**Product**
- An omnidirectional driverless cart that follows magnetic tape and carries totes along a production line.

**Who needs it, and why**
- Assembly plants whose stations stand too close together for a cart that has to turn round.
- Each plant orders one or a few carts and has its own totes, so the load carrier must be exchangeable without altering the rest.
- Volume: 60 carts a year.

**Load and travel**
- Six totes, 365 x 275 x 160 mm, 100 kg of goods in all. Any tote can be taken without moving another.
- Travels forwards and sideways, and turns on the spot.
- 40 m/min forwards, at least 15 m/min sideways.
- Climbs 2 degrees. Stops within 10 mm of its mark.

**Size and mass, with totes**
- At most 1,050 mm long, 700 mm wide and 1,000 mm high.
- At most 130 kg with empty totes.

**Site**
- Dry indoor concrete with dust and swarf, up to 5 mm out of level under one wheel.
- 30 mm magnetic tape is already laid. Orders come over the plant's Wi-Fi.

**Energy**
- 24 V, 450 W continuous.
- An eight-hour shift, moving a third of the time, with one pause of at most 5 minutes.
- One person handles that pause without tools, and lifts no more than 20 kg.

**Safety**
- To be assessed to ISO 3691-4.
- Halts before it touches a person in its way, in every direction of travel, and stops on contact.
- A stopped cart can be pushed off the line by one person.

**Cost**
- Parts and shop work: at most EUR 9,000 a cart.

The designer's answer:

**Six totes in 1,050 by 700 mm**

The totes set the layout. One stack of six, each on its own shelf, would start at 338 mm and end at 338 + 5 x 184 + 160 = 1,418 mm, far over the limit. Two stacks in line behind a 248 mm control tower need 248 + 2 x 365 + 90 mm of bumpers = 1,068 mm with the totes lengthwise, also too long. Turned across they would fit, but each would have to be drawn 365 mm out into a narrow aisle. Two stacks side by side with the totes lengthwise also fit, and each tote comes out in 275 mm. So I put a tower in front, a low deck behind, and two stacks of three on the deck, 595 mm wide over the totes.

Totes standing on each other would need no shelves, but then the lowest can't be taken alone. A rack goes between the stacks instead: two 25 mm square masts in the 45 mm gap, with flat arms reaching out both ways under folded trays. A tray holds its tote between two guides, a stop and a low lip. With 14 mm of headroom, the tote lifts 7 mm to clear the lip.

The arms are the slender part. For a full tote set down hard on the lip I take 350 N, shared by two arms of 25 x 8 mm at a lever of 270 mm: 350 x 270 / 2 / 267 mm³ = 177 MPa. But a landing on one corner can put it all on one arm, and 354 MPa is the yield of S355. So the arms must grow from 8 to 10 mm, which gives 227 MPa and leaves 12 mm of headroom. Four screws hold the rack to the deck, so another customer's totes mean another rack on the same cart.

**Sideways with four motors**

Four wheels that each steer and drive would roll more easily, but they need eight motors, and the cost limit speaks against that. Mecanum wheels need four motors and no steering. Each is 127 mm across, with eight barrel rollers at 45 degrees between two steel star plates.

At the mass limit the loaded cart weighs 230 kg, or 230 x 9.81 / 4 = 564 N a wheel if evenly shared. I design for 560 N. With all of it on one end of a roller, its 6 x 10 mm polymer bush sees 560 / 60 = 9 MPa.

On the slope the cart needs 230 x 9.81 x sin 2° = 79 N, plus about 68 N of rolling resistance if I assume 3%. That makes 147 N, or 147 x 0.0635 / 4 = 2.3 N m a wheel. A 100 W motor gives 0.32 N m, and through 25:1 at 90% that is 7.2 N m. The margin is for roller friction in side travel, which I can't calculate well; the motors can push with 4 x 7.2 / 0.0635 = 454 N, a fifth of the weight. Braking at 2.3 m/s² takes 8.4 N m, against a peak of 21 from the motor and a 25 N m gearbox. At 3,000 rpm the wheel turns at 120 rpm, which is 48 m/min.

A motor in line with the axle doesn't fit. The gearbox flange lies 128 mm from the centre line, and motor, brake and encoder are 118 mm long, which leaves 10 mm for the gears. A right-angle gearbox lays the motor along the cart. Its planetary stages sit between motor and bevel, so only the bevel housing takes up width.

**Four wheels on an uneven floor**

A mecanum cart steers wrongly when one wheel loses the floor, and a rigid frame on four wheels would lift one. A rocking axle keeps all four down, but then only the other axle resists tipping, under a tall load. So each wheel gets a swing arm, 144 mm from axle to pivot, with a spring directly over the axle.

The spring has 5.5 mm wire and four active coils: 81,500 x 5.5⁴ / (8 x 34.5³ x 4) = 57 N/mm. A 5 mm hollow under one wheel is shared by four springs, so each load changes by 57 x 5 / 4 = 71 N. The wheel can rise 12.5 mm, the last 4 against a rubber buffer, and fall 5 mm to a stop bar.

The wheel's middle stands 58 mm outside its bearing, which gives 33 N m. One double-row angular contact bearing takes it. With an effective spread of 31 mm, a row carries 33,000 / 31 + 280, about 1.3 kN, against a static rating of 14 kN for the two rows. The gearbox hangs on the stub axle and only a torque arm ties it to the swing arm, so it carries none of the wheel's load.

Sideways, the cart could tip. With the centre of mass at an assumed 450 mm, a wheel lifts at 9.81 x 208 / 450 = 4.5 m/s², and hard braking can pass that. I limit side travel to 18 m/min, so that a stop is over before a wheel leaves the floor. In the hardest such stop two wheels take about 2,000 of the 2,260 N, so arms and frame must stand 1,000 N a wheel. The bearing rows then see about 2.4 kN, still far below their rating. A roller's bush sees 1,000 / 60 = 17 MPa, to be checked against its maker's limit.

**Flat sheet and tube**

At 60 carts a year, built to order, I want no press tools. The frame is sawn 30 x 30 x 3 mm tube: two rails and five identical cross members. The skins are 1.5 mm steel, laser cut, with the corners rolled, and are welded to the frame. Door, drawer and trays are folded. Swing arms are milled from plate, because bearing seat and pivot bore must be parallel. Only the roller treads need a mould. The cart uses 32 of them, or 1,920 a year, which pays for it.

Under the belly, a plate and two upright walls keep most swarf off the motor drivers. The antenna sits behind an acrylic window, since the steel tower would shut the radio in.

**Energy for a shift**

I reckon on 115 W moving and 35 W parked: (115 + 2 x 35) / 3 = 62 W, or 493 Wh in eight hours. Lithium would do that in one charge, but costs more. Two 12 V 22 Ah lead-acid blocks hold 528 Wh, of which I count on about 345. So one pack lasts 5.6 hours and a second finishes the shift. The blocks weigh 12.4 kg, and the pack about 14. It sits in a side drawer with 300 mm of stroke, which brings it about 8 mm clear of the skin, and lifts out by a handle. A blind-mate plug connects it when the drawer shuts.

**People in the way**

Five ultrasonic heads at each end look along the path. The cart halts for anything within 600 mm ahead. At 40 m/min braking takes 0.667² / (2 x 2.3) = 97 mm, which leaves about 0.7 s to react. As a back-up, a safety relay limits the speed to 9 m/min when something is near. From there the cart stops in 9 mm of reaction and 5 mm of braking, inside the 18 mm hollow of the rubber safety edge. Edges 530 mm long across the ends alone would leave the sides without touch, and the totes 32 mm past them. So two U-shaped edges meet in the middle of each side and close the ring, 17 mm outside the totes. The stop button and both edges drop two contactors, and power-off brakes close. A spring-return key opens the brakes for pushing.

**Cables, assembly and service**

Cables come down the tower through three grommets and run along the frame, with a free bend to each motor. The body is welded and coated first, then fitted with bumpers, sensors and drawer. The electrical plate goes in through the door. Each drive is built on the bench, lifted into its fork and pinned. Drivers, belly, deck and rack follow. With its corner blocked up, a wheel comes off after four screws, each turned to the bottom and reached under the skirt.

**Against the brief**

- Six totes, separate access: met, each on its own tray, with 7 mm of lift in 14 of headroom. 100 kg: open until the arms are 10 mm thick, since a hard landing on one corner brings the drawn ones to yield.
- Exchangeable carrier: met, four screws; the tote sensors are unscrewed from the rack and stay on their lead.
- Turning on the spot: met, by driving the two sides against each other.
- Forwards 40 m/min: met, 48 available. Sideways 15: provided for, limited to 18; that full load moves on the 454 N and that no wheel lifts are to be tested.
- Slope: met, 2.3 of 7.2 N m. Stop within 10 mm: to be tested.
- Size: met, 940 x 630 x about 872 mm of 1,050 x 700 x 1,000, the height being over the stop button. The width is that of the 540 mm body with the safety edge along both sides, 540 + 90 = 630 mm.
- Mass: estimated at 108 kg plus 5.4 kg of totes; to be weighed.
- 5 mm floor: met, 71 N of load change against 113.4 x 9.81 / 4 = 278 N a wheel with empty totes, if evenly shared.
- Tape and Wi-Fi: provided for; reception to be tested.
- Dust and swarf: belly closed below, but its end walls have gaps for motors and swing arms; to be tested.
- 24 V, 450 W continuous: met, about 115 + 79 x 0.667 / 0.75 = 185 W on the slope; acceleration peaks go higher.
- Shift with one pause: met on the estimated draw, two packs giving 2 x 5.6 = 11.2 hours for 8; the 5 minutes are to be timed.
- Lift: met, about 14 of 20 kg, no tools.
- Halting for people: missed sideways and in turning, where the cart stops only on contact. From 18 m/min sideways it needs 18 mm of reaction and 20 mm of braking, about twice the edge's hollow. Ahead, anything the ultrasonic heads miss is struck at up to full speed, which the edge can't absorb either. Before release, safety laser scanners must stop the cart short of a person in every direction of travel. The model doesn't have them: places with a clear view round the body, a field for each direction and speed, and their links to the safety relay have to be worked out.
- ISO 3691-4: not yet assessed, and the missing scanners count against it.
- Pushing by hand: provided for; the force is to be tested.
- EUR 9,000: not costed, and the scanners may break it. Four motors, lead-acid blocks and flat sheet serve it.

The gearbox sizes must be checked against the supplier's drawing before ordering, because the whole track width rests on them.

design.py (build123d, millimetres) builds the pieces and their assembly, and ends with product, the parts list, where each made piece names the folder of its shop programs. Its other words: bodies: what moves as one, the first standing still; joins: how the copies of a body hold; joints: a tree, each at 0 in the pose drawn; stops: copies that meet at the end of a range; couples: gears, screws, belts and cables; rolls: how it runs on the floor; springs: their two ends; cables: drawn only; order: each copy with the way it comes from, and how far; show: about six seconds of the product at work; along: threaded on before the wire is fixed; carries: the load of its use; yearly: how many are made in a year; spec: the ratings, loads, sizes and flows of such a product; drives: what moves each axis; tools: tool points with their payload. Part 1 of 4:

FILE: design.py
"""Omnidirectional bin-carrying AGV: a welded steel body on four sprung mecanum drives, with a rack for six totes.
Sizes are in the cart's own frame: x runs from the tower to the tail, -y is the side of the battery hatch, z is up.
The cart stands turned by HEADING, with its door toward -y of the floor."""

import math

from build123d import *


HEADING = Rot(0, 0, 90)

# Body
LENGTH, WIDTH, HEIGHT = 850, 540, 850
SKIN, CORNER = 1.5, 35
SKIRT_Z, RIM_Z, BROW_Z = 35, 267, 812
TOWER, SEAM_X, SEAM_GAP = 248, 225, 0.5
EDGE_W, EDGE_T = 10, 3
SIDE = WIDTH / 2
INSIDE = SIDE - SKIN
FLAT = SIDE - CORNER
MIDDLE = LENGTH / 2
SLOPE = math.atan2(HEIGHT - BROW_Z, SEAM_X)
RACK_HOLES = [(x, 250) for x in (443, 805)]

# Frame of square tube
TUBE, TUBE_WALL, TUBE_R = 30, 3, 4
FRAME_TOP = 195
FRAME_Z, FRAME_LOW = FRAME_TOP - TUBE / 2, FRAME_TOP - TUBE
RAIL_LENGTH = 720
AXLE_X, SWING = (103, LENGTH - 103), 144  # each swing arm's pivot lies so far from its axle, toward the middle
BRAKE_BOX_X = 380
CROSS_X = (AXLE_X[0], AXLE_X[0] + SWING, BRAKE_BOX_X, AXLE_X[1] - SWING, AXLE_X[1])
FLOOR_T, DECK_T = 2, 3
FLOOR_Z, DECK_Z = FRAME_TOP + FLOOR_T, FRAME_TOP + DECK_T
DECK_HALF, DECK_SCREW_Y = 257, 160
RIVET_HOLE, RIVET_L, RIVET_THREAD, CLIP_Y, CLIP_HOLE = 9, 14, 8, 215, 6.5
CORNER_POST, CORNER_POST_BACK, CORNER_POST_T, CORNER_POST_H, CORNER_POST_LEAN = 32, 38, 3, 646, 6
LAP_L, LAP_W, LAP_T, LAP_Z, SEAM_FOAM = 532, 30, 3, FLOOR_Z + CORNER_POST_H, 14
LAP_X = (LAP_Z + LAP_T + SKIN / math.cos(SLOPE) - BROW_Z) / math.tan(SLOPE) + LAP_W / 2
BACK_SCREW_Y, BACK_SCREW_RISE, RELEASE_AT = 247, (95, 323, 551), (200, 790)
GROMMET_D = 48
# Each grommet's centre, and the place and size of the hole for each of its leads
WAYS = {"Power grommet": ((195, 150), [(9, -9, 9), (9, 9, 9), (0, -18, 4), (-7, 14, 4)]),
        "Rear grommet": ((190, 208), [(-15, 11, 4), (-9, -11, 4), (-3, 11, 4), (3, -11, 5), (9, 11, 4), (15, -11, 5)]),
        "Front grommet": ((52, 95), [(-7, 14, 4), (-7, 0, 4), (-7, -14, 4), (8, 8, 4), (8, -8, 4)])}
SOUNDER_AT = (195, 95)

# Door, hatch and what lies in the front
GAP = 1.6
DOOR_W, DOOR_Z0, DOOR_Z1, DOOR_DEPTH = 429, 206.5, 673.5, 20
HINGE_X, HINGE_Y, LUG_T = 10, 204.5, 5
LATCH_Y, LATCH_Z, LATCH_W, LATCH_H, LATCH_DROP = -163, 462, 30, 85, 24
KEEPER_T, KEEPER_Y, KEEPER_H, CAM_T, DOOR_FOAM = 2, -221, 70, 4, 2
CAM_RAMP, CAM_RAMP_ANGLE, CAM_EDGE = 2.5, 17, ((-50, -8), (13, -14))
LATCH_GRIP = DOOR_DEPTH + DOOR_FOAM + KEEPER_T
HATCH_X, HATCH_W, HATCH_H, HATCH_T = 127, 166, 206, 2
HATCH_Z = FLOOR_Z + GAP + HATCH_H / 2
PULL_Z, PULL_W, PULL_H, PULL_POCKET, PULL_BEVEL, PULL_SCREWS = 324, 108, 70, (76, 40), 5, (94, 56)
BOLT_REACH, BOLT_BACK, BOLT_T, BOLT_STROKE, STRIKER = 92, 18, 10, 10, (30, 15, 8)
BAND_Z, BAND_Y = 745, 146
WINDOW_W, WINDOW_H, WINDOW_T, WINDOW_RIM, WINDOW_FRAME_T = 92, 84, 3, 12, 4
RECESS_W, RECESS_H, RECESS_DEPTH = 84, 76, 35
ISOLATOR_BARREL, ISOLATOR_SCREWS = 44, 52
PANEL_HOLE = 22.3  # IEC 60947-5-1 mounting hole
LENS_Z, LENS_H, LENS_X, LENS_Y, LENS_T, LENS_PROUD, LENS_GAP = 179, 8, 55, 210, 3, 1, 0.3
STRIP_Z, STRIP_H, STRIP_T, STRIP_END_T, STRIP_STRAIGHT, STRIP_R = 121, 45, 16, 5, 170, 4  # the tail has the same strip
SONAR_Y, SONAR_HEAD, SONAR_HOLE, SONAR_SEAT = (-200, -100, 0, 100, 200), 24, 18.5, 10
BUMPER_Z, BUMPER_L, BUMPER_H, BUMPER_DEPTH = 51, 2 * FLAT, 30, 45
SIDE_BAR_L, SIDE_SCREW_X = MIDDLE - CORNER - 1, (85, 195, 315)  # the rear half has the same screws, mirrored
BAR_H, BAR_T, BAR_TAP, BUMPER_SCREW_Y, BUMPER_LEAD_Y, LEAD_HOLE = 25, 15, 9.5, (-180, -60, 60, 180), 120, 8

# Tower top, measured along its slope
BUTTONS_AT, STOP_AT = ((65, 225), (150, 225)), (140, -205)
SCREEN_AT, SCREEN_BEZEL, SCREEN_CUT, SCREEN_SCREWS, SCREEN_GLASS = (106, 0), (110, 138), (93, 120), (101, 129), (70, 100)
GAUGE_AT, GAUGE_BEZEL, GAUGE_CUT = (52, -205), (50, 62), (40, 52)

# Underside
BELLY_L, BELLY_HALF, BELLY_T = 450, 258, 2
BELLY_Z = SKIRT_Z + EDGE_T
BELLY_SCREW_X, BELLY_SCREW_Y, WALL_SCREW_Y = 195, 247, 100
BELLY_SCREWS = [(k * BELLY_SCREW_X, BELLY_SCREW_Y) for k in (-1, 0, 1)]
WALL_H, WALL_HALF, WALL_FOOT, WALL_NOTCH = 62, 232, 40, (50, 168)
SHELF_L, SHELF_IN, SHELF_T, TONGUE_L, TONGUE_IN = 420, 239, 4, 164, 144
DISC_D, DISC_PROUD, DISC_FLANGE, DISC_FLANGE_T, DISC_MARK, READER_SCREWS = 70, 3, 80, 2, (4, 1), 82
DRIVER_Y, DRIVER_Z, DRIVER_SCREWS, DRIVER_CASE, DRIVER_BASE, PLUG_HIGH = 190, BELLY_Z + SHELF_T, (144, 70), (130, 96, 34), 4.5, 8
DRIVER_SUPPLY, DRIVER_BUS, DRIVER_SAFE, DRIVER_PORTS = (-20, 6), ((25, 27), (45, 27)), ((25, 6), (45, 6)), ((40, 20), (14, 20))
BRAKE_BOX, BRAKE_BOX_LUG, BRAKE_PORTS, BRAKE_FEED_DROP = (40, 110, 26), 3, (20, 80), 15
HANGER_Z, HANGER_T, HANGER_HALF, HANGER_SCREW_Y = 69, 2, 48, 66  # the tape sensors lie flush with the skirt
TAPE_X, TAPE_CASE, TAPE_SCREWS, RING_X, RING_SCREWS = 33, (76, 100), (62, 66), -45, 50

# Mecanum wheel; W sizes run along the axle from the robot's centre line
WHEEL_D, WHEEL_W, ROLLERS, ROLLER_ANGLE = 127, 208, 8, 45
AXLE_Z = WHEEL_D / 2
ROLLER_D, ROLLER_END_D, ROLLER_L = 28, 18.4, 66
ROLLER_RING = (WHEEL_D - ROLLER_D) / 2
CORE_D, CORE_L, NECK_D, NECK_L, PRESS = 16, 30, 10, 8, 0.01  # the core follows the barrel, and leaves 4 mm of tread or more
ROLLER_BUSH, BUSH_FLANGE, ROLLER_PLAY = (6, 7, 10), (11, 0.5), 0.6  # 9 MPa in one bush under a wheel load of 560 N
STAR_T, STAR_GAP, STAR_RELIEF, STAR_BACK = 5, 62, 4, 65  # radius under each neck, and degrees at which each arm's back rises from it
TAB_IN, TAB_TIP_IN, TAB_R, TAB_HOLE = 9.5, 7, 4.5, 6.1  # the tabs stay 2.7 mm off the floor
TAB_GAP = ROLLER_L + 2 * BUSH_FLANGE[1] + ROLLER_PLAY
PIN_L, PIN_D, PIN_THREAD, PIN_TAP = TAB_GAP + 2 * STAR_T, ROLLER_BUSH[0] - 0.05, 4, 10
HUB_D, HUB_BORE, HUB_SPIGOT, HUB_SPIGOT_L, HUB_PCD = 65, 36, 42, 4.5, 56
HUB_IN, HUB_OUT = WHEEL_W - STAR_GAP / 2, WHEEL_W + STAR_GAP / 2
DOWEL_D, DOWEL_L, DOWEL_AT = 4, 12, (0, HUB_PCD / 2)
DOWEL_SEAT, DOWEL_HOLE = DOWEL_D - 2 * PRESS, DOWEL_D + 3 * PRESS

# Sprung drive. U sizes run from the axle toward the pivot, V sizes up.
# The gearbox hangs on the stub axle, and only a torque arm ties it to the swing arm, so it shares none of the wheel's load.
WHEEL_BEARING = (25, 52, 20.6)  # 3205-2RS
BORE_CLIP, BORE_GROOVE, SHAFT_CLIP, SHAFT_GROOVE = 2, (55, 2.15), 1.2, (23.9, 1.3)  # DIN 472 52 x 2 and DIN 471 25 x 1.2
GEAR_FACE, PILOT_D, PILOT_L, GEAR_PCD = 128, 40, 3, 52  # the gearbox's output flange
GEAR_CUBE, GEAR_FRONT, GEAR_BACK = 65, 40, 35  # its bevel housing, and from the motor's axis to the flange and to the back cover
PINION_L, PLANETS_L, ADAPTER_L = 22.5, 45, 30  # along the motor's axis: pinion bearings, two planetary stages, shaft clamp
SHAFT_D, SHAFT_END, KEY, KEY_L, KEY_DEPTH = 14, GEAR_FACE + 37, 5, 25, 9.3  # DIN 6885 key 5 x 5
SWING_IN, SWING_T, SWING_BOSS, SWING_HALF, SWING_TAIL, SWING_LIP, LIP_BORE = GEAR_FACE + 7, 27, 34, 14, 40, 2, 46
SWING_OUT, SWING_W = SWING_IN + SWING_T, SWING_IN + SWING_T / 2
BEARING_OUT = SWING_OUT - SWING_LIP
BEARING_IN = BEARING_OUT - WHEEL_BEARING[2]
STUB_IN, STUB_FACE, STUB_FLOOR = GEAR_FACE + PILOT_L, HUB_IN - STAR_T, SHAFT_END + 1
STUB_SHOULDER, STUB_FLANGE, STUB_FLANGE_T, STUB_PILOT_L, STUB_RECESS = 31, 68, 8, 5, 22
TORQUE_U, TORQUE_T, TORQUE_R, TORQUE_EYE_R, TORQUE_PIN, TORQUE_BUSH_D, TORQUE_PIN_OUT = 80, 3, 33, 13, (10, 30), 16, 12
TORQUE_SEAT, TORQUE_SQUEEZE = TORQUE_PIN[0] - 2 * PRESS, 0.3
# The arm's two bushes lie 55 mm apart on one pin, and their friction takes 1% of the wheel's load.
FORK_IN, FORK_W, CHEEK_T, CHEEK_HALF, CHEEK_LAP, PIVOT_D, PIVOT_PLAY = SWING_IN - 6, 80, 5, 24, 18, 12, 0.6
PIVOT_HOLE, PIVOT_BUSH, PIVOT_FLANGE, SLEEVE_D, SLEEVE_SEAT = PIVOT_D + 0.03, (PIVOT_D, 14, 12), (20, 1), 22, 20
SLEEVE_IN = FORK_IN + CHEEK_T + PIVOT_PLAY / 2 + PIVOT_FLANGE[1]
SLEEVE_L = FORK_W - 2 * (SLEEVE_IN - FORK_IN)
BUMP, DROOP, DROOP_U, DROOP_BAR = 5, 2, 32, 10  # degrees: the wheel rises 12.5 mm and falls 5
# Each spring (57 N/mm, ends ground) sinks 3.3 mm under the rated load, and 10 in a stop from side travel. The buffer takes load from 8.5 mm on,
# and at the full 12.5 mm the spring is still 5 mm off solid on its outer side, a fifth of its travel.
SPRING_V, SPRING_D, SPRING_WIRE, SPRING_COILS, SPRING_PRELOAD = 44, 40, 5.5, 4, 5.5
SEAT_D, SEAT_T, SEAT_H, SEAT_SPIGOT, SEAT_SINK, SEAT_TAP = 39, 3, 7, 28, 13.5, 11
BUFFER_D, BUFFER_TIP, BUFFER_H = 25, 18, 35
SPRING_Z = AXLE_Z + SPRING_V + SEAT_T
SPRING_L = FRAME_LOW - SEAT_T - SPRING_Z
MOTOR_TILT, MOTOR_PCD, RATIO = 18, 70, 25  # 60 mm motor flange, 50 mm pilot
MOTOR_W, MOTOR_FACE = GEAR_FACE - GEAR_FRONT, GEAR_CUBE / 2 + PINION_L + PLANETS_L + ADAPTER_L
STATOR_L, BRAKE_L, ENCODER_L = 72, 28, 18

# Battery pack and its drawer. With the drawer run out, the pack (14 kg) lifts off by its handle: no tool, and no terminal is touched.
BLOCK = (77, 181, 167)  # 12 V 22 Ah lead-acid block
BLOCK_Y, BOX_W, BOX_H, BOX_END, BOX_PLAY = -119, 160, 70, 20, 1
DRAWER_W, DRAWER_H, DRAWER_LIP = BOX_W + 2 * (BOX_PLAY + SKIN), 50, 20
RUNNER, RUNNER_L, RUNNER_X, RUNNER_Y, RUNNER_HOLES, STROKE = 22, 330, 55, -264, (40, 115, 190, 265), 300
DRAWER_Z = FLOOR_Z + RUNNER
BOX_Z = DRAWER_Z + SKIN
BLOCK_Z = BOX_Z + SKIN
SOCKET_Y, SOCKET_W, SOCKET_H, SOCKET_FOOT, SOCKET_T = 44, 60, 85, 30, 3
STRAP_W, STRAP_T, STRAP_STUD, STRAP_TIP, STRAP_HOLE, STRAP_FOAM = 20, 2, 108, 9, 6, 4
STRAP_HALF, STRAP_H = BLOCK[1] / 2 + STRAP_FOAM + STRAP_T / 2, BLOCK[2] + STRAP_FOAM
HANDLE_STUD, HANDLE_STUD_D, HANDLE_T, HANDLE_H = 84, 4, 1.5, 7
BOX_FRONT, SIDE_FOAM = BLOCK_Y - STRAP_STUD - STRAP_TIP, BOX_W / 2 - SKIN - BLOCK[0]
PLUG_Z, PLUG_CASE, PLUG_NOSE, PLUG_DEPTH, PLUG_SCREWS, FUSE_X = 265, (48, 24, 20), (22, 12), 12, 34, 51
FLOOR_SCREWS = [(HATCH_X + s * RUNNER_X, RUNNER_Y + y) for s in (-1, 1) for y in RUNNER_HOLES[2:]]
DRAWER_SCREWS = [(s * RUNNER_X, RUNNER_Y + y) for s in (-1, 1) for y in RUNNER_HOLES[::3]]

# Totes and their rack
TOTE_L, TOTE_W, TOTE_H, TOTE_INSET = 365, 275, 160, 10  # standard HP-3B tote
FOOT_INSET, FOOT_H = 14, 8  # its stacking foot
TOTE_X, TOTE_Y, TOTE_Z, TOTE_PITCH, LEVELS = 519, 160, 338, 184, 3
BEAM_X, BEAM_W, BEAM_H, BEAM_L = (408, 770), 30, 50, 510
SADDLE_Y, SADDLE_L, SADDLE_W, SADDLE_H, SADDLE_LIFT, SADDLE_SLOT = 225, 60, 50, 65, 1, (24, 13, 7)
EYE_Y, EYE_SCREWS = 140, 24
RACK_WALL, RACK_R, MAST, MAST_X = 2, 3, 25, 60  # the rack stands between the stacks
SPINE_Y, MAST_Z = (MAST + BEAM_W) / 2, DECK_Z + 5  # each mast reaches down between two spines, and is welded to the flanks of both
ARM_W, ARM_H, ARM_L = 25, 8, 565
ARM_X = MAST_X + (MAST + ARM_W) / 2
# A tote has 14 mm of headroom, and is lifted 7 over the lip of its tray, which stays 6 inside the tote's outline
TRAY_T, TRAY_PLAY, TRAY_RIB, TRAY_FLARE, TRAY_R, GUIDE_H, GUIDE_W, LIP_H, LIP_L = 2, 2, 18, 60, 4, 25, 150, 6, 220
TRAY_Z = TOTE_Z - TRAY_T
MAST_L = TRAY_Z + (LEVELS - 1) * TOTE_PITCH - MAST_Z

# Electrical plate, seen from the door, through whose opening it passes
PLATE_Z, PLATE_W, PLATE_H, PLATE_T, PLATE_SCREWS = 546, 400, 244, 2, (376, 220)
PLATE_LUG, PLATE_LUG_END = (75, 20, 5), 10
PLATE_X = TOWER - SKIN - CORNER_POST_T - PLATE_LUG[2] - PLATE_T
DIN_Z, DIN_L, DIN_SCREWS, DIN_H = 485, 380, 370, 7.5  # EN 60715 rail, 35 x 7.5
BOARD_AT, BOARD_L, BOARD_H, BOARD_T, BOARD_R, BOARD_STAND, BOARD_HOLE = (-60, 66), 160, 100, 1.6, 3, 10, 3.2
BOARD_HOLES = [(x, s * y) for x, y in ((-74, 44), (0, 28), (74, 44)) for s in (-1, 1)]
SOCKETS = {"J1": (52, -40), "J2": (30, -40), "J3": (8, -40), "J4": (-12, -40), "J5": (-32, -40), "J6": (-53, -40),
           "J7": (52, 40), "J8": (32, 40), "J9": (12, 40), "J10": (-8, 40), "J11": (-30, 40), "J12": (-52, 40),
           "J13": (-70, 18), "J14": (-70, -14), "J16": (-70, 3)}
MODULES = {"Terminal block": (148, 62, 60, 48), "Contactor": (93, 45, 78, 80), "Main fuse": (10, 27, 80, 62), "Charge fuse": (-13.5, 18, 80, 62),
           "Brake fuse": (-32.5, 18, 80, 62), "Logic fuse": (-51.5, 18, 80, 62), "Converter": (-81.5, 40, 90, 90), "Safety relay": (-125, 45, 99, 105),
           "Radio": (-163.5, 30, 90, 80)}  # y, width, height, depth
CONTACTOR_PITCH = 46

CLEARANCE = {3: 3.4, 4: 4.5, 5: 5.5, 6: 6.6}
PITCH = {3: 0.5, 4: 0.7, 5: 0.8, 6: 1, 10: 1.5}
ON_FLOOR = (Align.CENTER, Align.CENTER, Align.MIN)
CUT = Mode.SUBTRACT


# Features that many pieces use

def block(x0, x1, y0, y1, z0, z1, mode=Mode.ADD):
    with Locations(((x0 + x1) / 2, (y0 + y1) / 2, (z0 + z1) / 2)):
        Box(abs(x1 - x0), abs(y1 - y0), abs(z1 - z0), mode=mode)


def barrel(d, start, end, at=((0, 0),), on=Plane.XY, mode=Mode.ADD):
    """Round bosses along the normal of a plane."""
    with Locations(*[on.location * Pos(u, v, min(start, end)) for u, v in at]):
        Cylinder(d / 2, abs(end - start), align=ON_FLOOR, mode=mode)


def bore(d, start, end, at=((0, 0),), on=Plane.XY):
    barrel(d, start, end, at, on, CUT)


def drilled(d, depth, at=((0, 0),), on=Plane.XY):
    """Blind holes down from a plane, ending in the drill's point."""
    bore(d, -depth, 0, at, on)
    with Locations(*[on.location * Pos(u, v, -depth) * Rot(180, 0, 0) for u, v in at]):
        Cone(d / 2, 0, d / 2 / math.tan(math.radians(59)), align=ON_FLOOR, mode=CUT)


def tapped(d, depth, at=((0, 0),), on=Plane.XY):
    """Blind tapped holes, drilled three pitches deeper than the thread."""
    bore(d, -depth, 0, at, on)
    drilled(d - PITCH[d], depth + 3 * PITCH[d], at, on)


def grid(size, at=(0, 0)):
    w, h = size if isinstance(size, tuple) else (size, size)
    return [(at[0] + i * w / 2, at[1] + k * h / 2) for i in (-1, 1) for k in (-1, 1)]


def ring(pcd, angles=(45, 135, 225, 315)):
    return [(pcd / 2 * math.cos(math.radians(a)), pcd / 2 * math.sin(math.radians(a))) for a in angles]


def pad(w, h, r=0, at=(0, 0), on=Plane.XY):
    with BuildSketch(on) as s:
        with Locations(at):
            RectangleRounded(w, h, r) if r else Rectangle(w, h)
    return s.sketch


def outline(points, on=Plane.XY):
    """A polygon; a third number rounds that corner."""
    if sum(a[0] * b[1] - a[1] * b[0] for a, b in zip(points, [*points[1:], points[0]])) < 0:
        points = points[::-1]
    with BuildSketch(on) as s:
        Polygon(*[p[:2] for p in points], align=None)
        for p in points:
            if len(p) > 2:
                fillet(s.vertices().sort_by_distance((*p[:2], 0))[0], p[2])
    return s.sketch


def folded(points, t, on):
    """Section of sheet t thick along a centre line, bent at an inside radius of t."""
    line = [Vector(*p) for p in points]
    ways = [(b - a).normalized() for a, b in zip(line, line[1:])]
    faces = []
    for side in (1, -1):
        face = []
        for p, a, b in zip(line, [ways[0], *ways], [*ways, ways[-1]]):
            mitre = Vector(-a.Y - b.Y, a.X + b.X) / (1 + a.dot(b))
            q, turn = p + mitre * (side * t / 2), a.cross(b).Z
            face.append((q.X, q.Y, t if turn * side > 0 else 2 * t) if abs(turn) > 1e-6 else (q.X, q.Y))
        faces += face[::side]
    return outline(faces, on)


def flange(edge, out, width, height, t, angle=90):
    """A flange bent up from a sheet that lies on z = 0; edge is the middle of the line where their outer faces would meet."""
    plane = Plane(origin=(*edge, 0), x_dir=(*out, 0), z_dir=(out[1], -out[0], 0))
    knee, lean = -t / 2 * math.tan(math.radians(angle / 2)), math.tan(math.radians(90 - angle))
    extrude(folded([(-2 * t - 1, t / 2), (knee, t / 2), (knee + (height - t / 2) * lean, height)], t, plane), amount=width / 2, both=True)


def slot(length, width, at, on):
    with BuildSketch(on) as s:
        with Locations(at):
            SlotOverall(length, width)
    return s.sketch


def pan(w, h, depth, t):
    """A sheet with four flanges and open, relieved corners."""
    block(-w / 2 + 2 * t, w / 2 - 2 * t, -h / 2 + 2 * t, h / 2 - 2 * t, 0, t)
    for s in (1, -1):
        flange((s * w / 2, 0), (s, 0), h - 4 * t, depth, t)
        flange((0, s * h / 2), (0, s), w - 4 * t, depth, t)


def box_tube(w, h, wall, r, length):
    """Hollow section along x."""
    extrude(pad(w, h, r, on=Plane.YZ), amount=length / 2, both=True)
    extrude(pad(w - 2 * wall, h - 2 * wall, r - wall, on=Plane.YZ), amount=length / 2, both=True, mode=CUT)


def turned(*points):
    """A body of revolution about z, from (diameter, z) corners."""
    revolve(outline([(d / 2, z) for d, z in points], Plane.XZ), Axis.Z)


def plan(inset, z):
    """The body's outline from above, so far inside its skin."""
    return pad(LENGTH - 2 * inset, WIDTH - 2 * inset, CORNER - inset, (MIDDLE, 0), Plane.XY.offset(z))


# Welded body

def lens_slot(length, at, on):
    return slot(length, LENS_H + LENS_GAP, (at, LENS_Z + (LENS_H + LENS_GAP) / 2), on)


def side_sheet(s):
    with BuildPart() as p:
        extrude(plan(0, SKIRT_Z), amount=HEIGHT - SKIRT_Z)
        extrude(plan(SKIN, SKIRT_Z), amount=HEIGHT - SKIRT_Z, mode=CUT)
        profile = [(0, SKIRT_Z), (LENGTH, SKIRT_Z), (LENGTH, RIM_Z), (SEAM_X, RIM_Z), (SEAM_X, HEIGHT), (0, BROW_Z)]
        extrude(outline(profile, Plane.XZ.offset(-s * FLAT)), amount=-s * 2 * CORNER, mode=Mode.INTERSECT)
        for x in (0, LENGTH):
            extrude(lens_slot(2 * LENS_X, x, Plane.XZ), amount=WIDTH, both=True, mode=CUT)
        bore(CLEARANCE[5], -WIDTH, WIDTH, RACK_HOLES, Plane.XZ)
        bore(CLEARANCE[5], -WIDTH, WIDTH, [(x, BUMPER_Z) for a in SIDE_SCREW_X for x in (a, LENGTH - a)], Plane.XZ)
        if s < 0:
            extrude(pad(HATCH_W + 2 * GAP, HATCH_H + 2 * GAP, 3, (HATCH_X, HATCH_Z), Plane.XZ), amount=WIDTH, mode=CUT)
    return p.part


def make_left_side():
    return side_sheet(-1)


def make_right_side():
    return side_sheet(1)


def end_panel(top):
    block(0, SKIN, -FLAT, FLAT, SKIRT_Z, top)
    for s in (1, -1):
        extrude(lens_slot(2 * (FLAT - LENS_Y), s * FLAT, Plane.YZ), amount=SKIN, mode=CUT)
    bore(SONAR_HOLE, 0, SKIN, [(y, STRIP_Z) for y in SONAR_Y], Plane.YZ)
    bore(CLEARANCE[5], 0, SKIN, [(y, BUMPER_Z) for y in BUMPER_SCREW_Y], Plane.YZ)
    bore(LEAD_HOLE, 0, SKIN, [(BUMPER_LEAD_Y, BUMPER_Z)], Plane.YZ)


def make_front_panel():
    with BuildPart() as p:
        end_panel(BROW_Z)
        for w, h, at in ((DOOR_W + 2 * GAP, DOOR_Z1 - DOOR_Z0 + 2 * GAP, (0, (DOOR_Z0 + DOOR_Z1) / 2)),
                         (WINDOW_W, WINDOW_H, (BAND_Y, BAND_Z)), (RECESS_W, RECESS_H, (-BAND_Y, BAND_Z))):
            extrude(pad(w, h, 1, at, Plane.YZ), amount=SKIN, mode=CUT)
        bore(16.3, 0, SKIN, [(0, BAND_Z)], Plane.YZ)
    return p.part


def make_rear_panel():
    with BuildPart() as p:
        end_panel(RIM_Z)
    return p.part


def make_tower_top():
    back = SEAM_X / math.cos(SLOPE)
    with BuildPart() as p:
        extrude(outline([(1.6, -INSIDE, CORNER - 0.8), (back, -INSIDE), (back, INSIDE), (1.6, INSIDE, CORNER - 0.8)]), amount=-SKIN)
        bore(PANEL_HOLE, -SKIN, 0, [*BUTTONS_AT, STOP_AT])
        extrude(pad(*SCREEN_CUT, 2, SCREEN_AT), amount=-SKIN, mode=CUT)
        bore(CLEARANCE[3], -SKIN, 0, grid(SCREEN_SCREWS, SCREEN_AT))
        extrude(pad(*GAUGE_CUT, 0, GAUGE_AT), amount=-SKIN, mode=CUT)
    return p.part


def make_skirt_edge():
    with BuildPart() as p:
        extrude(plan(SKIN, 0), amount=EDGE_T)
        extrude(plan(EDGE_W, 0), amount=EDGE_T, mode=CUT)
        block(0, LENGTH, -SIDE, 0, 0, EDGE_T, CUT)
    return p.part


def make_deck_rim():
    with BuildPart() as p:
        extrude(plan(SKIN, 0), amount=EDGE_T)
        extrude(plan(EDGE_W + SKIN, 0), amount=EDGE_T, mode=CUT)
        block(TOWER + 1, LENGTH, 0, SIDE, 0, EDGE_T, Mode.INTERSECT)
    return p.part


def make_frame_rail():
    with BuildPart() as p:
        box_tube(TUBE, TUBE, TUBE_WALL, TUBE_R, RAIL_LENGTH)
    return p.part


def make_cross_member():
    with BuildPart() as p:
        box_tube(TUBE, TUBE, TUBE_WALL, TUBE_R, 2 * (INSIDE - TUBE))
        bore(RIVET_HOLE, 0, TUBE, [(s * DECK_SCREW_Y, 0) for s in (1, -1)])
        bore(RIVET_HOLE, -TUBE, 0, [(s * y, 0) for y in (HANGER_SCREW_Y, SWING_W) for s in (1, -1)])
        bore(CLIP_HOLE, -TUBE, 0, [(s * CLIP_Y, 0) for s in (1, -1)])
    return p.part


DROOP_AT = tuple(Vector(DROOP_U, SWING_HALF + DROOP_BAR / 2).rotate(Axis.Z, DROOP))[:2]


def make_fork_cheek():
    """Saddles its cross member; the pivot lies at the origin, and the droop bar stands in the other hole."""
    seat, notch, (u, v) = FRAME_LOW - AXLE_Z, TUBE / 2 + 0.2, DROOP_AT
    top = seat + CHEEK_LAP
    with BuildPart() as p:
        extrude(outline([(-CHEEK_HALF, top, 3), (-CHEEK_HALF, seat), (-SWING_HALF, -SWING_HALF, 12), (CHEEK_HALF, -SWING_HALF, 12), (u + 14, v, 12),
                         (CHEEK_HALF, v + 35, 30), (CHEEK_HALF, top, 3)]), amount=CHEEK_T)
        block(-notch, notch, seat, top, 0, CHEEK_T, CUT)
        bore(PIVOT_HOLE, 0, CHEEK_T)
        bore(DROOP_BAR + 0.2, 0, CHEEK_T, [DROOP_AT])
    return p.part


def make_droop_bar():
    return stepped((DROOP_BAR, 0, FORK_W))


def make_tower_floor():
    with BuildPart() as p:
        extrude(plan(SKIN, 0), amount=FLOOR_T)
        block(TOWER - SKIN, LENGTH, -SIDE, SIDE, 0, FLOOR_T, CUT)
        bore(GROMMET_D, 0, FLOOR_T, [at for at, _ in WAYS.values()])
        bore(PANEL_HOLE, 0, FLOOR_T, [SOUNDER_AT])
        bore(CLEARANCE[4] + 0.5, 0, FLOOR_T, FLOOR_SCREWS)
    return p.part


def make_corner_post():
    """Only the toe of its side leg touches the skin, so the back cover's flange finds a lead-in, and 1 mm of room at its edge."""
    t, lean = CORNER_POST_T, math.radians(CORNER_POST_LEAN)
    toe = -t / 2 * math.cos(lean)
    heel = toe - (CORNER_POST - t / 2) * math.tan(lean)
    with BuildPart() as p:
        extrude(folded([(-CORNER_POST, toe), (-t / 2, heel), (-t / 2, -CORNER_POST_BACK)], t, Plane.XY), amount=CORNER_POST_H)
        bore(RIVET_HOLE, -t, 0, [(BACK_SCREW_Y - INSIDE, z) for z in BACK_SCREW_RISE], Plane.YZ)
    return p.part


def make_roof_lap():
    """Lies under the seam of roof and back cover, and leads what drips through it to the tower's corners."""
    with BuildPart() as p:
        Box(LAP_L, LAP_W, LAP_T)
    return p.part


def make_plate_lug():
    length, width, t = PLATE_LUG
    with BuildPart() as p:
        extrude(pad(length, width, 3, (length / 2 - PLATE_LUG_END, 0)), amount=t)
        bore(5, 0, t)
    return p.part


def make_side_shelf():
    """Carries one edge of the belly plate, and a motor driver on its tongue; the drives come up past the tongue."""
    half = [(TONGUE_L / 2, TONGUE_IN, 8), (TONGUE_L / 2, SHELF_IN, 8), (SHELF_L / 2, SHELF_IN, 8), (SHELF_L / 2, INSIDE)]
    with BuildPart() as p:
        extrude(outline([*half, *[(-x, *rest) for x, *rest in half[::-1]]]), amount=SHELF_T)
        extrude(pad(DRIVER_SCREWS[0] - 30, DRIVER_SCREWS[1], 8, (0, DRIVER_Y + 5)), amount=SHELF_T, mode=CUT)
        bore(4, 0, SHELF_T, [*BELLY_SCREWS, *grid(DRIVER_SCREWS, (0, DRIVER_Y))])
    return p.part


def make_recess():
    with BuildPart() as p:
        pan(RECESS_W + 2 * SKIN, RECESS_H + 2 * SKIN, RECESS_DEPTH + SKIN, SKIN)
        bore(ISOLATOR_BARREL + 1, 0, SKIN)
        bore(CLEARANCE[4], 0, SKIN, grid(ISOLATOR_SCREWS))
    return p.part


WINDOW_SCREWS = grid((WINDOW_W + WINDOW_RIM, WINDOW_H - 20))


def make_window_frame():
    with BuildPart() as p:
        extrude(pad(WINDOW_W + 2 * WINDOW_RIM, WINDOW_H + 2 * WINDOW_RIM, 4), amount=WINDOW_FRAME_T)
        extrude(pad(WINDOW_W, WINDOW_H, 1), amount=WINDOW_FRAME_T, mode=CUT)
        bore(3, 0, WINDOW_FRAME_T, WINDOW_SCREWS)
    return p.part


def make_hinge_lug():
    root = SKIN - HINGE_X
    with BuildPart() as p:
        extrude(outline([(root, -16), (10, -10, 5), (10, 10, 5), (root, 16)]), amount=LUG_T)
        bore(5, 0, LUG_T)
    return p.part


def make_latch_keeper():
    x = LATCH_GRIP - KEEPER_T / 2
    with BuildPart() as p:
        extrude(folded([(SKIN, 0), (x, 0), (x, 18)], KEEPER_T, Plane.XY), amount=KEEPER_H / 2, both=True)
    return p.part


def make_socket_bracket():
    """Its wide holes let the plug be set to the pack's socket."""
    end = SOCKET_Y + SOCKET_T
    with BuildPart() as p:
        block(-SOCKET_W / 2, SOCKET_W / 2, SOCKET_Y - SOCKET_FOOT, end - 2 * SOCKET_T, 0, SOCKET_T)
        flange((0, end), (0, 1), SOCKET_W, SOCKET_H, SOCKET_T)
        bore(CLEARANCE[4] + 1, -end, -SOCKET_Y, [(s * PLUG_SCREWS / 2, PLUG_Z - FLOOR_Z) for s in (1, -1)], Plane.XZ)
    return p.part


def make_bolt_striker():
    with BuildPart() as p:
        Box(*STRIKER)
    return p.part


# Covers

def make_tower_back():
    """Lies on z = 0 with its flanges up; x runs across the robot and y is the height."""
    depth, low = TOWER - SEAM_X - SEAM_GAP, RIM_Z + SEAM_GAP
    half, top = SIDE - 2 * SKIN, HEIGHT - 2 * SKIN
    with BuildPart() as p:
        extrude(outline([(-DECK_HALF, DECK_Z + 1), (DECK_HALF, DECK_Z + 1), (DECK_HALF, low), (half, low), (half, top),
                         (-half, top), (-half, low), (-DECK_HALF, low)]), amount=SKIN)
        for s in (1, -1):
            flange((s * SIDE, (low + top) / 2), (s, 0), top - low, depth, SKIN)
        flange((0, HEIGHT), (0, 1), 2 * half, depth, SKIN)
        bore(CLEARANCE[6] + 0.4, 0, SKIN, [(s * BACK_SCREW_Y, FLOOR_Z + z) for s in (1, -1) for z in BACK_SCREW_RISE])
        bore(PANEL_HOLE, 0, SKIN, [(-RELEASE_AT[0], RELEASE_AT[1])])
    return p.part


def make_door():
    height = DOOR_Z1 - DOOR_Z0
    with BuildPart() as p:
        pan(DOOR_W, height, DOOR_DEPTH, SKIN)
        bore(6.5, -height, height, [(HINGE_Y, HINGE_X)], Plane.XZ)
        latch = LATCH_Z - (DOOR_Z0 + DOOR_Z1) / 2
        bore(PANEL_HOLE, 0, SKIN, [(LATCH_Y, latch)])
        bore(6.3, 0, SKIN, [(LATCH_Y, latch - 2 * LATCH_DROP)])
    return p.part


def cam_blank():
    tip, heel = CAM_EDGE
    with BuildPart() as p:
        extrude(outline([(*heel, 8), (heel[0], -heel[1], 8), (tip[0], -tip[1], 5), (*tip, 5)]), amount=CAM_T)
        extrude(pad(8.2, 8.2), amount=CAM_T, mode=CUT)
    return p.part


def make_latch_cam():
    """The ramp along its leading edge draws the door in against the foam."""
    tip, heel = CAM_EDGE
    blank, along = cam_blank(), (Vector(heel) - Vector(tip)).normalized()
    ramp = [(0, 0), (CAM_RAMP / math.tan(math.radians(CAM_RAMP_ANGLE)), 0), (0, CAM_RAMP)]
    with BuildPart() as p:
        add(blank)
        extrude(outline(ramp, Plane(origin=tip, x_dir=(-along.Y, along.X), z_dir=along)), amount=70, both=True, mode=CUT)
    return p.part


def make_window():
    with BuildPart() as p:
        extrude(pad(WINDOW_W + 2 * WINDOW_RIM + 4, WINDOW_H + WINDOW_RIM, 4), amount=WINDOW_T)
        bore(CLEARANCE[3], 0, WINDOW_T, WINDOW_SCREWS)
    return p.part


DECK_SCREWS = [(x, s * DECK_SCREW_Y) for x in CROSS_X[2::2] for s in (1, -1)]
SADDLES = [(x, s * SADDLE_Y) for x in BEAM_X for s in (1, -1)]
DECK_WAY = (340, 150)
WALL_SCREWS = grid((2 * BELLY_SCREW_X, 2 * WALL_SCREW_Y))


def make_deck():
    tail = LENGTH - SIDE + DECK_HALF
    with BuildPart() as p:
        extrude(outline([(TOWER + 1, -DECK_HALF), (tail, -DECK_HALF, 24), (tail, DECK_HALF, 24), (TOWER + 1, DECK_HALF)]), amount=DECK_T)
        bore(CLEARANCE[6] + 0.4, 0, DECK_T, DECK_SCREWS)
        bore(RIVET_HOLE, 0, DECK_T, SADDLES)
        bore(16, 0, DECK_T, [DECK_WAY])
    return p.part


def make_belly_plate():
    t = BELLY_T
    with BuildPart() as p:
        block(-BELLY_L / 2, BELLY_L / 2, -BELLY_HALF, BELLY_HALF, 0, t)
        bore(CLEARANCE[4] + 0.5, 0, t, [(x, s * y) for x, y in BELLY_SCREWS for s in (1, -1)])
        bore(CLEARANCE[4], 0, t, [*grid(READER_SCREWS), *WALL_SCREWS])
        bore(DISC_D + 0.5, 0, t)
    return p.part


def make_belly_wall():
    """Keeps what the wheels throw out of the belly; motors and swing arms pass through its two gaps."""
    t, end, (inner, outer) = BELLY_T, BELLY_L / 2, WALL_NOTCH
    with BuildPart() as p:
        block(end - WALL_FOOT, end - 2 * t - 1, -WALL_HALF, WALL_HALF, 0, t)
        for a, b in ((-WALL_HALF, -outer), (-inner, inner), (outer, WALL_HALF)):
            flange((end, (a + b) / 2), (1, 0), b - a, WALL_H, t)
        bore(CLEARANCE[4], 0, t, WALL_SCREWS[2:])
    return p.part


def make_reader_disc():
    low = -BELLY_T - DISC_PROUD
    with BuildPart() as p:
        turned((0, low), (DISC_D - 2, low), (DISC_D, low + 1), (DISC_D, 0), (DISC_FLANGE, 0), (DISC_FLANGE, DISC_FLANGE_T), (0, DISC_FLANGE_T))
        bore(DISC_MARK[0], low, low + DISC_MARK[1])
    return p.part


def make_sensor_hanger():
    t, top = HANGER_T, FRAME_LOW - HANGER_Z
    half = [(HANGER_HALF, t / 2), (HANGER_HALF, top - t / 2), (HANGER_SCREW_Y + 12, top - t / 2)]
    with BuildPart() as p:
        extrude(folded([(-y, z) for y, z in half[::-1]] + half, t, Plane.YZ), amount=76, both=True)
        side = [(-76, 0), (76, 0), (76, 16), (20, top - 16), (20, top), (-20, top), (-20, top - 16), (-76, 16)]
        extrude(outline(side, Plane.XZ), amount=SIDE, both=True, mode=Mode.INTERSECT)
        bore(CLEARANCE[6], top - t, top, [(0, s * HANGER_SCREW_Y) for s in (1, -1)])
        bore(CLEARANCE[4], 0, t, [*grid(TAPE_SCREWS, (TAPE_X, 0)), *[(RING_X, s * RING_SCREWS / 2) for s in (1, -1)]])
        bore(10, 0, t, [(TAPE_X, -10), (TAPE_X, 10), (RING_X - 20, 0)])
    return p.part


def make_sensor_strip():
    with BuildPart() as p:
        with BuildSketch(Plane.XZ):
            with BuildLine():
                Polyline((STRIP_STRAIGHT, STRIP_T), (0, STRIP_T), (0, 0), (FLAT, 0), (FLAT, STRIP_END_T))
                TangentArc((STRIP_STRAIGHT, STRIP_T), (FLAT, STRIP_END_T), tangent=(1, 0))
            make_face()
            mirror(about=Plane.YZ)
        extrude(amount=STRIP_H / 2, both=True)
        extrude(pad(2 * FLAT, STRIP_H, STRIP_R), amount=STRIP_T, mode=Mode.INTERSECT)
        bore(SONAR_HOLE, 0, STRIP_T, [(y, 0) for y in SONAR_Y])
        bore(SONAR_HEAD + 1, SONAR_SEAT, STRIP_T, [(y, 0) for y in SONAR_Y])
    return p.part


def make_lens():
    with BuildPart() as p:
        extrude(plan(-LENS_PROUD, 0), amount=LENS_H)
        extrude(plan(LENS_T - LENS_PROUD, 0), amount=LENS_H, mode=CUT)
        extrude(slot(2 * (LENS_X - LENS_GAP), LENS_H, (0, LENS_H / 2), Plane.XZ), amount=-WIDTH, mode=Mode.INTERSECT)
        extrude(slot(2 * (WIDTH - LENS_Y - LENS_GAP), LENS_H, (WIDTH, LENS_H / 2), Plane.YZ), amount=SIDE, both=True, mode=Mode.INTERSECT)
    return p.part


def make_side_bar():
    """Runs from the body's corner to the middle of its side."""
    with BuildPart() as p:
        block(0, SIDE_BAR_L, -BAR_H / 2, BAR_H / 2, -BAR_T, 0)
        tapped(5, BAR_TAP, [(x - CORNER, 0) for x in SIDE_SCREW_X])
    return p.part


def make_bumper_bar():
    with BuildPart() as p:
        block(-BUMPER_L / 2, BUMPER_L / 2, -BAR_H / 2, BAR_H / 2, -BAR_T, 0)
        tapped(5, BAR_TAP, [(y, 0) for y in BUMPER_SCREW_Y])
        bore(LEAD_HOLE, -BAR_T, 0, [(BUMPER_LEAD_Y, 0)])
    return p.part


# Battery drawer and pack

def make_hatch():
    with BuildPart() as p:
        extrude(pad(HATCH_W, HATCH_H, 2), amount=HATCH_T)
        extrude(pad(PULL_POCKET[0] + 8, PULL_POCKET[1] + 4, 3, (0, PULL_Z - HATCH_Z)), amount=HATCH_T, mode=CUT)
        bore(CLEARANCE[3], 0, HATCH_T, grid(PULL_SCREWS, (0, PULL_Z - HATCH_Z)))
    return p.part


def make_drawer():
    """A shallow pan that locates the pack on all four sides; its side walls run on to the hatch."""
    half, start, end = DRAWER_W / 2, BOX_FRONT - 2 * SKIN, BOX_END + BOX_PLAY + SKIN
    length, middle = end - start, (start + end) / 2
    with BuildPart() as p:
        block(-half + 2 * SKIN, half - 2 * SKIN, start + 2 * SKIN, end - 2 * SKIN, 0, SKIN)
        for s in (1, -1):
            flange((s * half, middle), (s, 0), length - 4 * SKIN, DRAWER_H, SKIN)
            flange((0, middle + s * length / 2), (0, s), DRAWER_W - 4 * SKIN, DRAWER_LIP, SKIN)
            block(s * (half - SKIN), s * half, HATCH_T - SIDE, middle, 4 * SKIN, DRAWER_H)
        extrude(pad(2 * RUNNER_X - RUNNER, length - 80, 8, (0, middle)), amount=SKIN, mode=CUT)
        bore(CLEARANCE[4] + 0.5, 0, SKIN, DRAWER_SCREWS)
    return p.part


def make_battery_box():
    """Carries blocks, fuse and socket; the large holes pass over the heads of the drawer's screws."""
    half, end, wall = BOX_W / 2, BOX_END - 2 * SKIN, Plane.XZ.offset(-BOX_END)
    with BuildPart() as p:
        block(-half + 2 * SKIN, half - 2 * SKIN, BOX_FRONT, end, 0, SKIN)
        for s in (1, -1):
            flange((s * half, (BOX_FRONT + end) / 2), (s, 0), end - BOX_FRONT, BOX_H, SKIN)
        flange((0, BOX_END), (0, 1), BOX_W - 4 * SKIN, BOX_H, SKIN)
        bore(5, 0, SKIN, [(0, BLOCK_Y + s * STRAP_STUD) for s in (1, -1)])
        bore(14, 0, SKIN, DRAWER_SCREWS)
        bore(CLEARANCE[4], 0, SKIN, [(x + s * PLUG_SCREWS / 2, PLUG_Z - BOX_Z) for x in (0, FUSE_X) for s in (1, -1)], wall)
        extrude(pad(PLUG_NOSE[0] + 4, PLUG_NOSE[1] + 4, 2, (0, PLUG_Z - BOX_Z), wall), amount=SKIN, mode=CUT)
    return p.part


def make_battery_strap():
    """Holds the blocks down in their box, and carries the handle."""
    t = STRAP_T
    half = [(STRAP_HALF, STRAP_H + t / 2), (STRAP_HALF, t / 2), (STRAP_STUD + STRAP_TIP, t / 2)]
    with BuildPart() as p:
        extrude(folded([(-a, z) for a, z in half[::-1]] + half, t, Plane.YZ), amount=STRAP_W / 2, both=True)
        bore(STRAP_HOLE, 0, t, [(0, s * STRAP_STUD) for s in (1, -1)])
        bore(HANDLE_STUD_D, STRAP_H, STRAP_H + t, [(0, s * HANDLE_STUD) for s in (1, -1)])
    return p.part


# Mecanum wheel, about z

# The first tab's inner face, at the roller's axis
LEAN = math.radians(ROLLER_ANGLE)
TAB = Plane(origin=(TAB_GAP / 2 * math.sin(LEAN), ROLLER_RING, TAB_GAP / 2 * math.cos(LEAN) - STAR_GAP / 2),
            x_dir=(math.cos(LEAN), 0, -math.sin(LEAN)), z_dir=(math.sin(LEAN), 0, math.cos(LEAN)))


def star_plate(hand):
    """Lies on z = 0; each tab is bent down, square to its roller.
    A wheel load of 560 N at a roller's end gives 140 MPa of compression in the radius under the neck, and 65 of tension at most."""
    t, back, mitre = STAR_T, math.radians(STAR_BACK), math.tan(LEAN / 2)
    knee, leg = TAB.origin.X + TAB.origin.Z / math.tan(LEAN) + t / 2 * mitre, -TAB.origin.Z / math.sin(LEAN) + t / 2 * mitre
    root, straight = knee - 1.5 * t * mitre, 1.5 * t * mitre + 1
    low, high = ROLLER_RING - TAB_IN, ROLLER_RING + TAB_R
    relief = Vector(root, low - STAR_RELIEF)
    before = relief.rotate(Axis.Z, 360 / ROLLERS)
    heel = before + Vector(math.sin(back), -math.cos(back)) * STAR_RELIEF
    shoulder = heel.X + (high - heel.Y) / math.tan(back)
    web = outline([(0, 0), (relief.X, relief.Y), (root, high), (shoulder, high, 5), (heel.X, heel.Y), (before.X, before.Y)])
    with BuildPart() as tab:
        bend = [(root - 1, t / 2), (knee, t / 2), (knee + straight * math.cos(LEAN), t / 2 - straight * math.sin(LEAN))]
        extrude(folded(bend, t, Plane.XZ.offset(-low)), amount=low - high)
        extrude(outline([(straight - leg, -TAB_IN), (TAB_R, -TAB_TIP_IN, 2), (TAB_R, TAB_R, TAB_R), (straight - leg, TAB_R)], TAB), amount=t)
        bore(TAB_HOLE, 0, t, on=TAB)
    with BuildPart() as p:
        with BuildSketch():
            with PolarLocations(0, ROLLERS):
                add(web)
            with PolarLocations(0, ROLLERS), Locations(relief):
                Circle(STAR_RELIEF, mode=CUT)
        extrude(amount=t)
        with PolarLocations(0, ROLLERS):
            add(tab.part)
        bore(HUB_SPIGOT + 0.2, 0, t)
        bore(CLEARANCE[5], 0, t, ring(HUB_PCD))
        bore(DOWEL_HOLE, 0, t, [DOWEL_AT])
        if hand < 0:
            mirror(about=Plane.YZ, mode=Mode.REPLACE)
    return p.part


def make_right_star():
    return star_plate(1)


def make_left_star():
    return star_plate(-1)


# Diameter and distance from the middle, from the end inward
HUB_END, DOWEL_DEPTH = STAR_GAP / 2 + HUB_SPIGOT_L, DOWEL_L - HUB_SPIGOT_L
HUB_PROFILE = [(HUB_SPIGOT - 1, HUB_END), (HUB_SPIGOT, HUB_END - 0.5), (HUB_SPIGOT, STAR_GAP / 2), (HUB_D - 1, STAR_GAP / 2), (HUB_D, STAR_GAP / 2 - 0.5)]
CORE_PROFILE = [(NECK_D, ROLLER_L / 2), (NECK_D, ROLLER_L / 2 - NECK_L), (CORE_D, CORE_L / 2)]


def both_ends(half):
    return [*half, *[(d, -z) for d, z in half[::-1]]]


def make_hub():
    """Each star plate sits on a spigot and is clocked by a dowel; the wheel screws pass through all three."""
    with BuildPart() as p:
        turned(*both_ends([(HUB_BORE, HUB_END - 0.5), (HUB_BORE + 1, HUB_END), *HUB_PROFILE]))
        bore(CLEARANCE[5], -STAR_GAP / 2, STAR_GAP / 2, ring(HUB_PCD))
        for s in (1, -1):
            drilled(DOWEL_SEAT, DOWEL_DEPTH + 1, [DOWEL_AT], Plane(origin=(0, 0, s * STAR_GAP / 2), x_dir=(s, 0, 0), z_dir=(0, 0, s)))
    return p.part

def make_roller_tread():
    end = ROLLER_L / 2
    with BuildPart() as p:
        with BuildSketch(Plane.XZ):
            with BuildLine():
                Polyline(*[(d / 2, z) for d, z in both_ends([(ROLLER_END_D, end), *CORE_PROFILE])])
                ThreePointArc((ROLLER_END_D / 2, -end), (ROLLER_D / 2, 0), (ROLLER_END_D / 2, end))
            make_face()
        revolve(axis=Axis.Z)
    return p.part


def make_roller_core():
    end, seat = ROLLER_L / 2, ROLLER_BUSH[1]
    with BuildPart() as p:
        turned(*both_ends([(seat, end - 0.3), (seat + 0.6, end), *CORE_PROFILE]))
    return p.part


def make_roller_pin():
    """Stands in the holes of both tabs, which carry it; its end screws only keep it there."""
    end = PIN_L / 2
    with BuildPart() as p:
        turned(*both_ends([(0, end), (PIN_D - 0.6, end), (PIN_D, end - 0.3)]))
        for s in (1, -1):
            tapped(PIN_THREAD, PIN_TAP, on=Plane(origin=(0, 0, s * end), z_dir=(0, 0, s)))
    return p.part


# Sprung drive, about the axle; z runs outward from the robot's centre line

def swing_outline(hand):
    boss, half, tail = SWING_BOSS, SWING_HALF, SWING + SWING_TAIL
    corners = [(-boss, SPRING_V, 10), (-boss, -boss, boss), (16, -boss, boss), (52, -half, 30), (SWING + 12, -half, 12),
               (tail, 4, 4), (tail, half, 2), (62, half, 30), (22, SPRING_V, 8)]
    return outline([(-hand * u, v, r) for u, v, r in corners])


def swing_arm(hand):
    """The bearing's outer ring sits in a K7 seat, between a lip and a circlip; the tail meets the droop bar."""
    seat, (groove, groove_w) = WHEEL_BEARING[1] - PRESS, BORE_GROOVE
    with BuildPart() as p:
        extrude(swing_outline(hand).moved(Pos(0, 0, SWING_IN)), amount=SWING_T)
        bore(LIP_BORE, SWING_IN, SWING_OUT)
        bore(seat, SWING_IN, BEARING_OUT)
        bore(groove, BEARING_IN - groove_w, BEARING_IN)
        bore(SLEEVE_SEAT, SWING_IN, SWING_OUT, [(-hand * SWING, 0)])
        bore(TORQUE_SEAT, SWING_IN, SWING_OUT, [(-hand * TORQUE_U, 0)])
        tapped(6, SEAT_TAP, on=Plane(origin=(0, SPRING_V, SWING_W), z_dir=(0, 1, 0)))
        for d, place in ((seat, Pos(0, 0, SWING_IN)), (SLEEVE_SEAT, down(-hand * SWING, 0, SWING_OUT))):
            with Locations(place):
                Cone(d / 2 + 0.5, d / 2, 0.5, align=ON_FLOOR, mode=CUT)
    return p.part


def make_right_swing_arm():
    return swing_arm(1)


def make_left_swing_arm():
    return swing_arm(-1)


# Diameter and place along the axle, from the gearbox outward
JOURNAL_D, STUB_BACK, STUB_END = WHEEL_BEARING[0] + PRESS, STUB_FACE - STUB_FLANGE_T, STUB_FACE + STUB_PILOT_L
STUB_PROFILE = [(JOURNAL_D - 1, STUB_IN), (JOURNAL_D, STUB_IN + 1), (JOURNAL_D, BEARING_OUT), (STUB_SHOULDER, BEARING_OUT), (STUB_SHOULDER, STUB_BACK),
                (STUB_FLANGE - 1, STUB_BACK), (STUB_FLANGE, STUB_BACK + 0.5), (STUB_FLANGE, STUB_FACE - 0.5), (STUB_FLANGE - 1, STUB_FACE),
                (HUB_BORE - 0.05, STUB_FACE), (HUB_BORE - 0.05, STUB_END - 0.5), (HUB_BORE - 1, STUB_END)]


def make_stub_axle():
    """The wheel comes off its flange after 5 mm; each wheel screw, turned to the bottom, is reached under the skirt."""
    groove, groove_w = SHAFT_GROOVE
    with BuildPart() as p:
        turned(*STUB_PROFILE, (STUB_RECESS, STUB_END), (STUB_RECESS, STUB_FLOOR), (SHAFT_D, STUB_FLOOR), (SHAFT_D, STUB_IN + 0.5), (SHAFT_D + 1, STUB_IN))
        revolve(pad(2, groove_w, at=(groove / 2 + 1, BEARING_IN - groove_w / 2), on=Plane.XZ), Axis.Z, mode=CUT)
        block(0, KEY_DEPTH, -KEY / 2, KEY / 2, STUB_IN, STUB_FLOOR, CUT)
        bore(5, STUB_BACK, STUB_FACE, ring(HUB_PCD))
    return p.part


def make_torque_arm():
    """Turned over, it serves the other hand."""
    taper = math.degrees(math.acos((TORQUE_R - TORQUE_EYE_R) / TORQUE_U))
    with BuildPart() as p:
        with BuildSketch():
            Polygon(*ring(2 * TORQUE_R, (taper, -taper)), *[(TORQUE_U + u, v) for u, v in ring(2 * TORQUE_EYE_R, (-taper, taper))], align=None)
            Circle(TORQUE_R)
            with Locations((TORQUE_U, 0)):
                Circle(TORQUE_EYE_R)
        extrude(amount=TORQUE_T)
        bore(PILOT_D + 0.2, 0, TORQUE_T)
        bore(CLEARANCE[5], 0, TORQUE_T, ring(GEAR_PCD, [45 + MOTOR_TILT + 90 * k for k in range(4)]))
        bore(TORQUE_BUSH_D, 0, TORQUE_T, [(TORQUE_U, 0)])
    return p.part


# Diameter and place from the sleeve's inner end
SLEEVE_PROFILE = [(SLEEVE_SEAT - 0.4, 0), (SLEEVE_SEAT + 4 * PRESS, 0.8), (SLEEVE_SEAT + 4 * PRESS, SWING_OUT - SLEEVE_IN), (SLEEVE_D, SWING_OUT - SLEEVE_IN)]


def make_pivot_sleeve():
    seat = PIVOT_BUSH[1]
    with BuildPart() as p:
        turned(*SLEEVE_PROFILE, (SLEEVE_D, SLEEVE_L), (seat + 1, SLEEVE_L), (seat, SLEEVE_L - 0.5), (seat, 0.5), (seat + 1, 0))
    return p.part


SEAT_PROFILE = [(SEAT_SPIGOT - 2, SEAT_H), (SEAT_SPIGOT, SEAT_H - 1), (SEAT_SPIGOT, SEAT_T), (SEAT_D, SEAT_T), (SEAT_D, 0)]


def make_spring_seat():
    with BuildPart() as p:
        turned(*SEAT_PROFILE, (CLEARANCE[6], 0), (CLEARANCE[6], SEAT_H - (SEAT_SINK - CLEARANCE[6]) / 2), (SEAT_SINK, SEAT_H))
    return p.part


def make_spring():
    return sleeve(SPRING_D - 2 * SPRING_WIRE, SPRING_D, SPRING_L)


# Tote rack

def make_rack_beam():
    with BuildPart() as p:
        box_tube(BEAM_W, BEAM_H, TUBE_WALL, TUBE_R, BEAM_L)
        bore(7, -BEAM_H, BEAM_H, [(s * SADDLE_Y, 0) for s in (1, -1)])
        bore(3, 0, BEAM_W, [(s * EYE_Y + k * EYE_SCREWS / 2, 0) for s in (1, -1) for k in (1, -1)], Plane.XZ)
    return p.part


def make_rack_spine():
    with BuildPart() as p:
        box_tube(BEAM_W, BEAM_H, TUBE_WALL, TUBE_R, BEAM_X[1] - BEAM_X[0] - BEAM_W)
        bore(4, -BEAM_H, 0)
    return p.part


def make_rack_mast():
    with BuildPart() as p:
        box_tube(MAST, MAST, RACK_WALL, RACK_R, MAST_L)
    return p.part


def make_rack_arm():
    with BuildPart() as p:
        Box(ARM_L, ARM_W, ARM_H)
    return p.part


def make_tote_tray():
    """Holds a tote on all sides: flared guides at its ends, a stop behind it, and in front (+y) one low lip with round ends, which catches its foot.
    The arms run out to that lip, and the tray's edge slants back from it, so that nothing hooks."""
    t, rib, flare = TRAY_T, TRAY_RIB, math.radians(TRAY_FLARE)
    inner, outer, room = ARM_X - ARM_W / 2, ARM_X + ARM_W / 2, TRAY_PLAY + t * math.tan(flare / 2)
    end, lip, back = TOTE_L / 2 + room - FOOT_H / math.tan(flare), TOTE_W / 2 - FOOT_INSET + room, -TOTE_W / 2 - TRAY_PLAY - t
    start, reach, edge = back + 2 * t + 1, end - 2 * t - 1, lip - 2 * t
    half = [(reach, start, TRAY_R), (reach, start + GUIDE_W + rib, 20), (LIP_L / 2, edge)]
    window = [(outer, start + rib, 8), (reach - rib, start + rib, 8), (reach - rib, start + GUIDE_W + rib / 2, 8), (outer, edge - rib, 8)]
    with BuildPart() as p:
        extrude(outline([*half, *[(-x, *rest) for x, *rest in half[::-1]]]), amount=t)
        flange((0, back), (0, -1), 2 * outer, GUIDE_H, t)
        flange((0, lip), (0, 1), LIP_L, t + LIP_H, t, TRAY_FLARE)
        extrude(pad(2 * inner, edge - start - 2 * rib, 8, (0, (start + edge) / 2)), amount=t, mode=CUT)
        for s in (1, -1):
            flange((s * end, start + (TRAY_R + GUIDE_W) / 2), (s, 0), GUIDE_W - TRAY_R, GUIDE_H, t, TRAY_FLARE)
            extrude(outline([(s * x, *rest) for x, *rest in window]), amount=t, mode=CUT)
        fillet([e for e in p.edges() if abs(e.length - t) < 0.01 and e.center().Z > LIP_H], TRAY_R)
    return p.part


def make_saddle():
    length, width, depth = SADDLE_SLOT
    with BuildPart() as p:
        block(-SADDLE_W / 2, SADDLE_W / 2, -SADDLE_L / 2, SADDLE_L / 2, SADDLE_LIFT, SADDLE_H)
        block(-BEAM_W / 2 - 0.5, BEAM_W / 2 + 0.5, -SADDLE_L, SADDLE_L, 0, BEAM_H, CUT)
        with BuildSketch(Plane.XY.offset(SADDLE_H)):
            SlotOverall(length, width, rotation=90)
        extrude(amount=-depth, mode=CUT)
        bore(CLEARANCE[6], 0, SADDLE_H)
    return p.part


# Electrical plate

def make_electrical_plate():
    with BuildPart() as p:
        extrude(pad(PLATE_W, PLATE_H, 6), amount=-PLATE_T)
        bore(CLEARANCE[5], -PLATE_T, 0, grid(PLATE_SCREWS))
        bore(CLEARANCE[4], -PLATE_T, 0, [(s * DIN_SCREWS / 2, DIN_Z - PLATE_Z) for s in (1, -1)])
        bore(4.2, -PLATE_T, 0, [(BOARD_AT[0] + x, BOARD_AT[1] + y) for x, y in BOARD_HOLES])
    return p.part


def make_controller_board():
    with BuildPart() as p:
        extrude(pad(BOARD_L, BOARD_H, BOARD_R), amount=BOARD_T)
        bore(BOARD_HOLE, 0, BOARD_T, BOARD_HOLES)
    return p.part
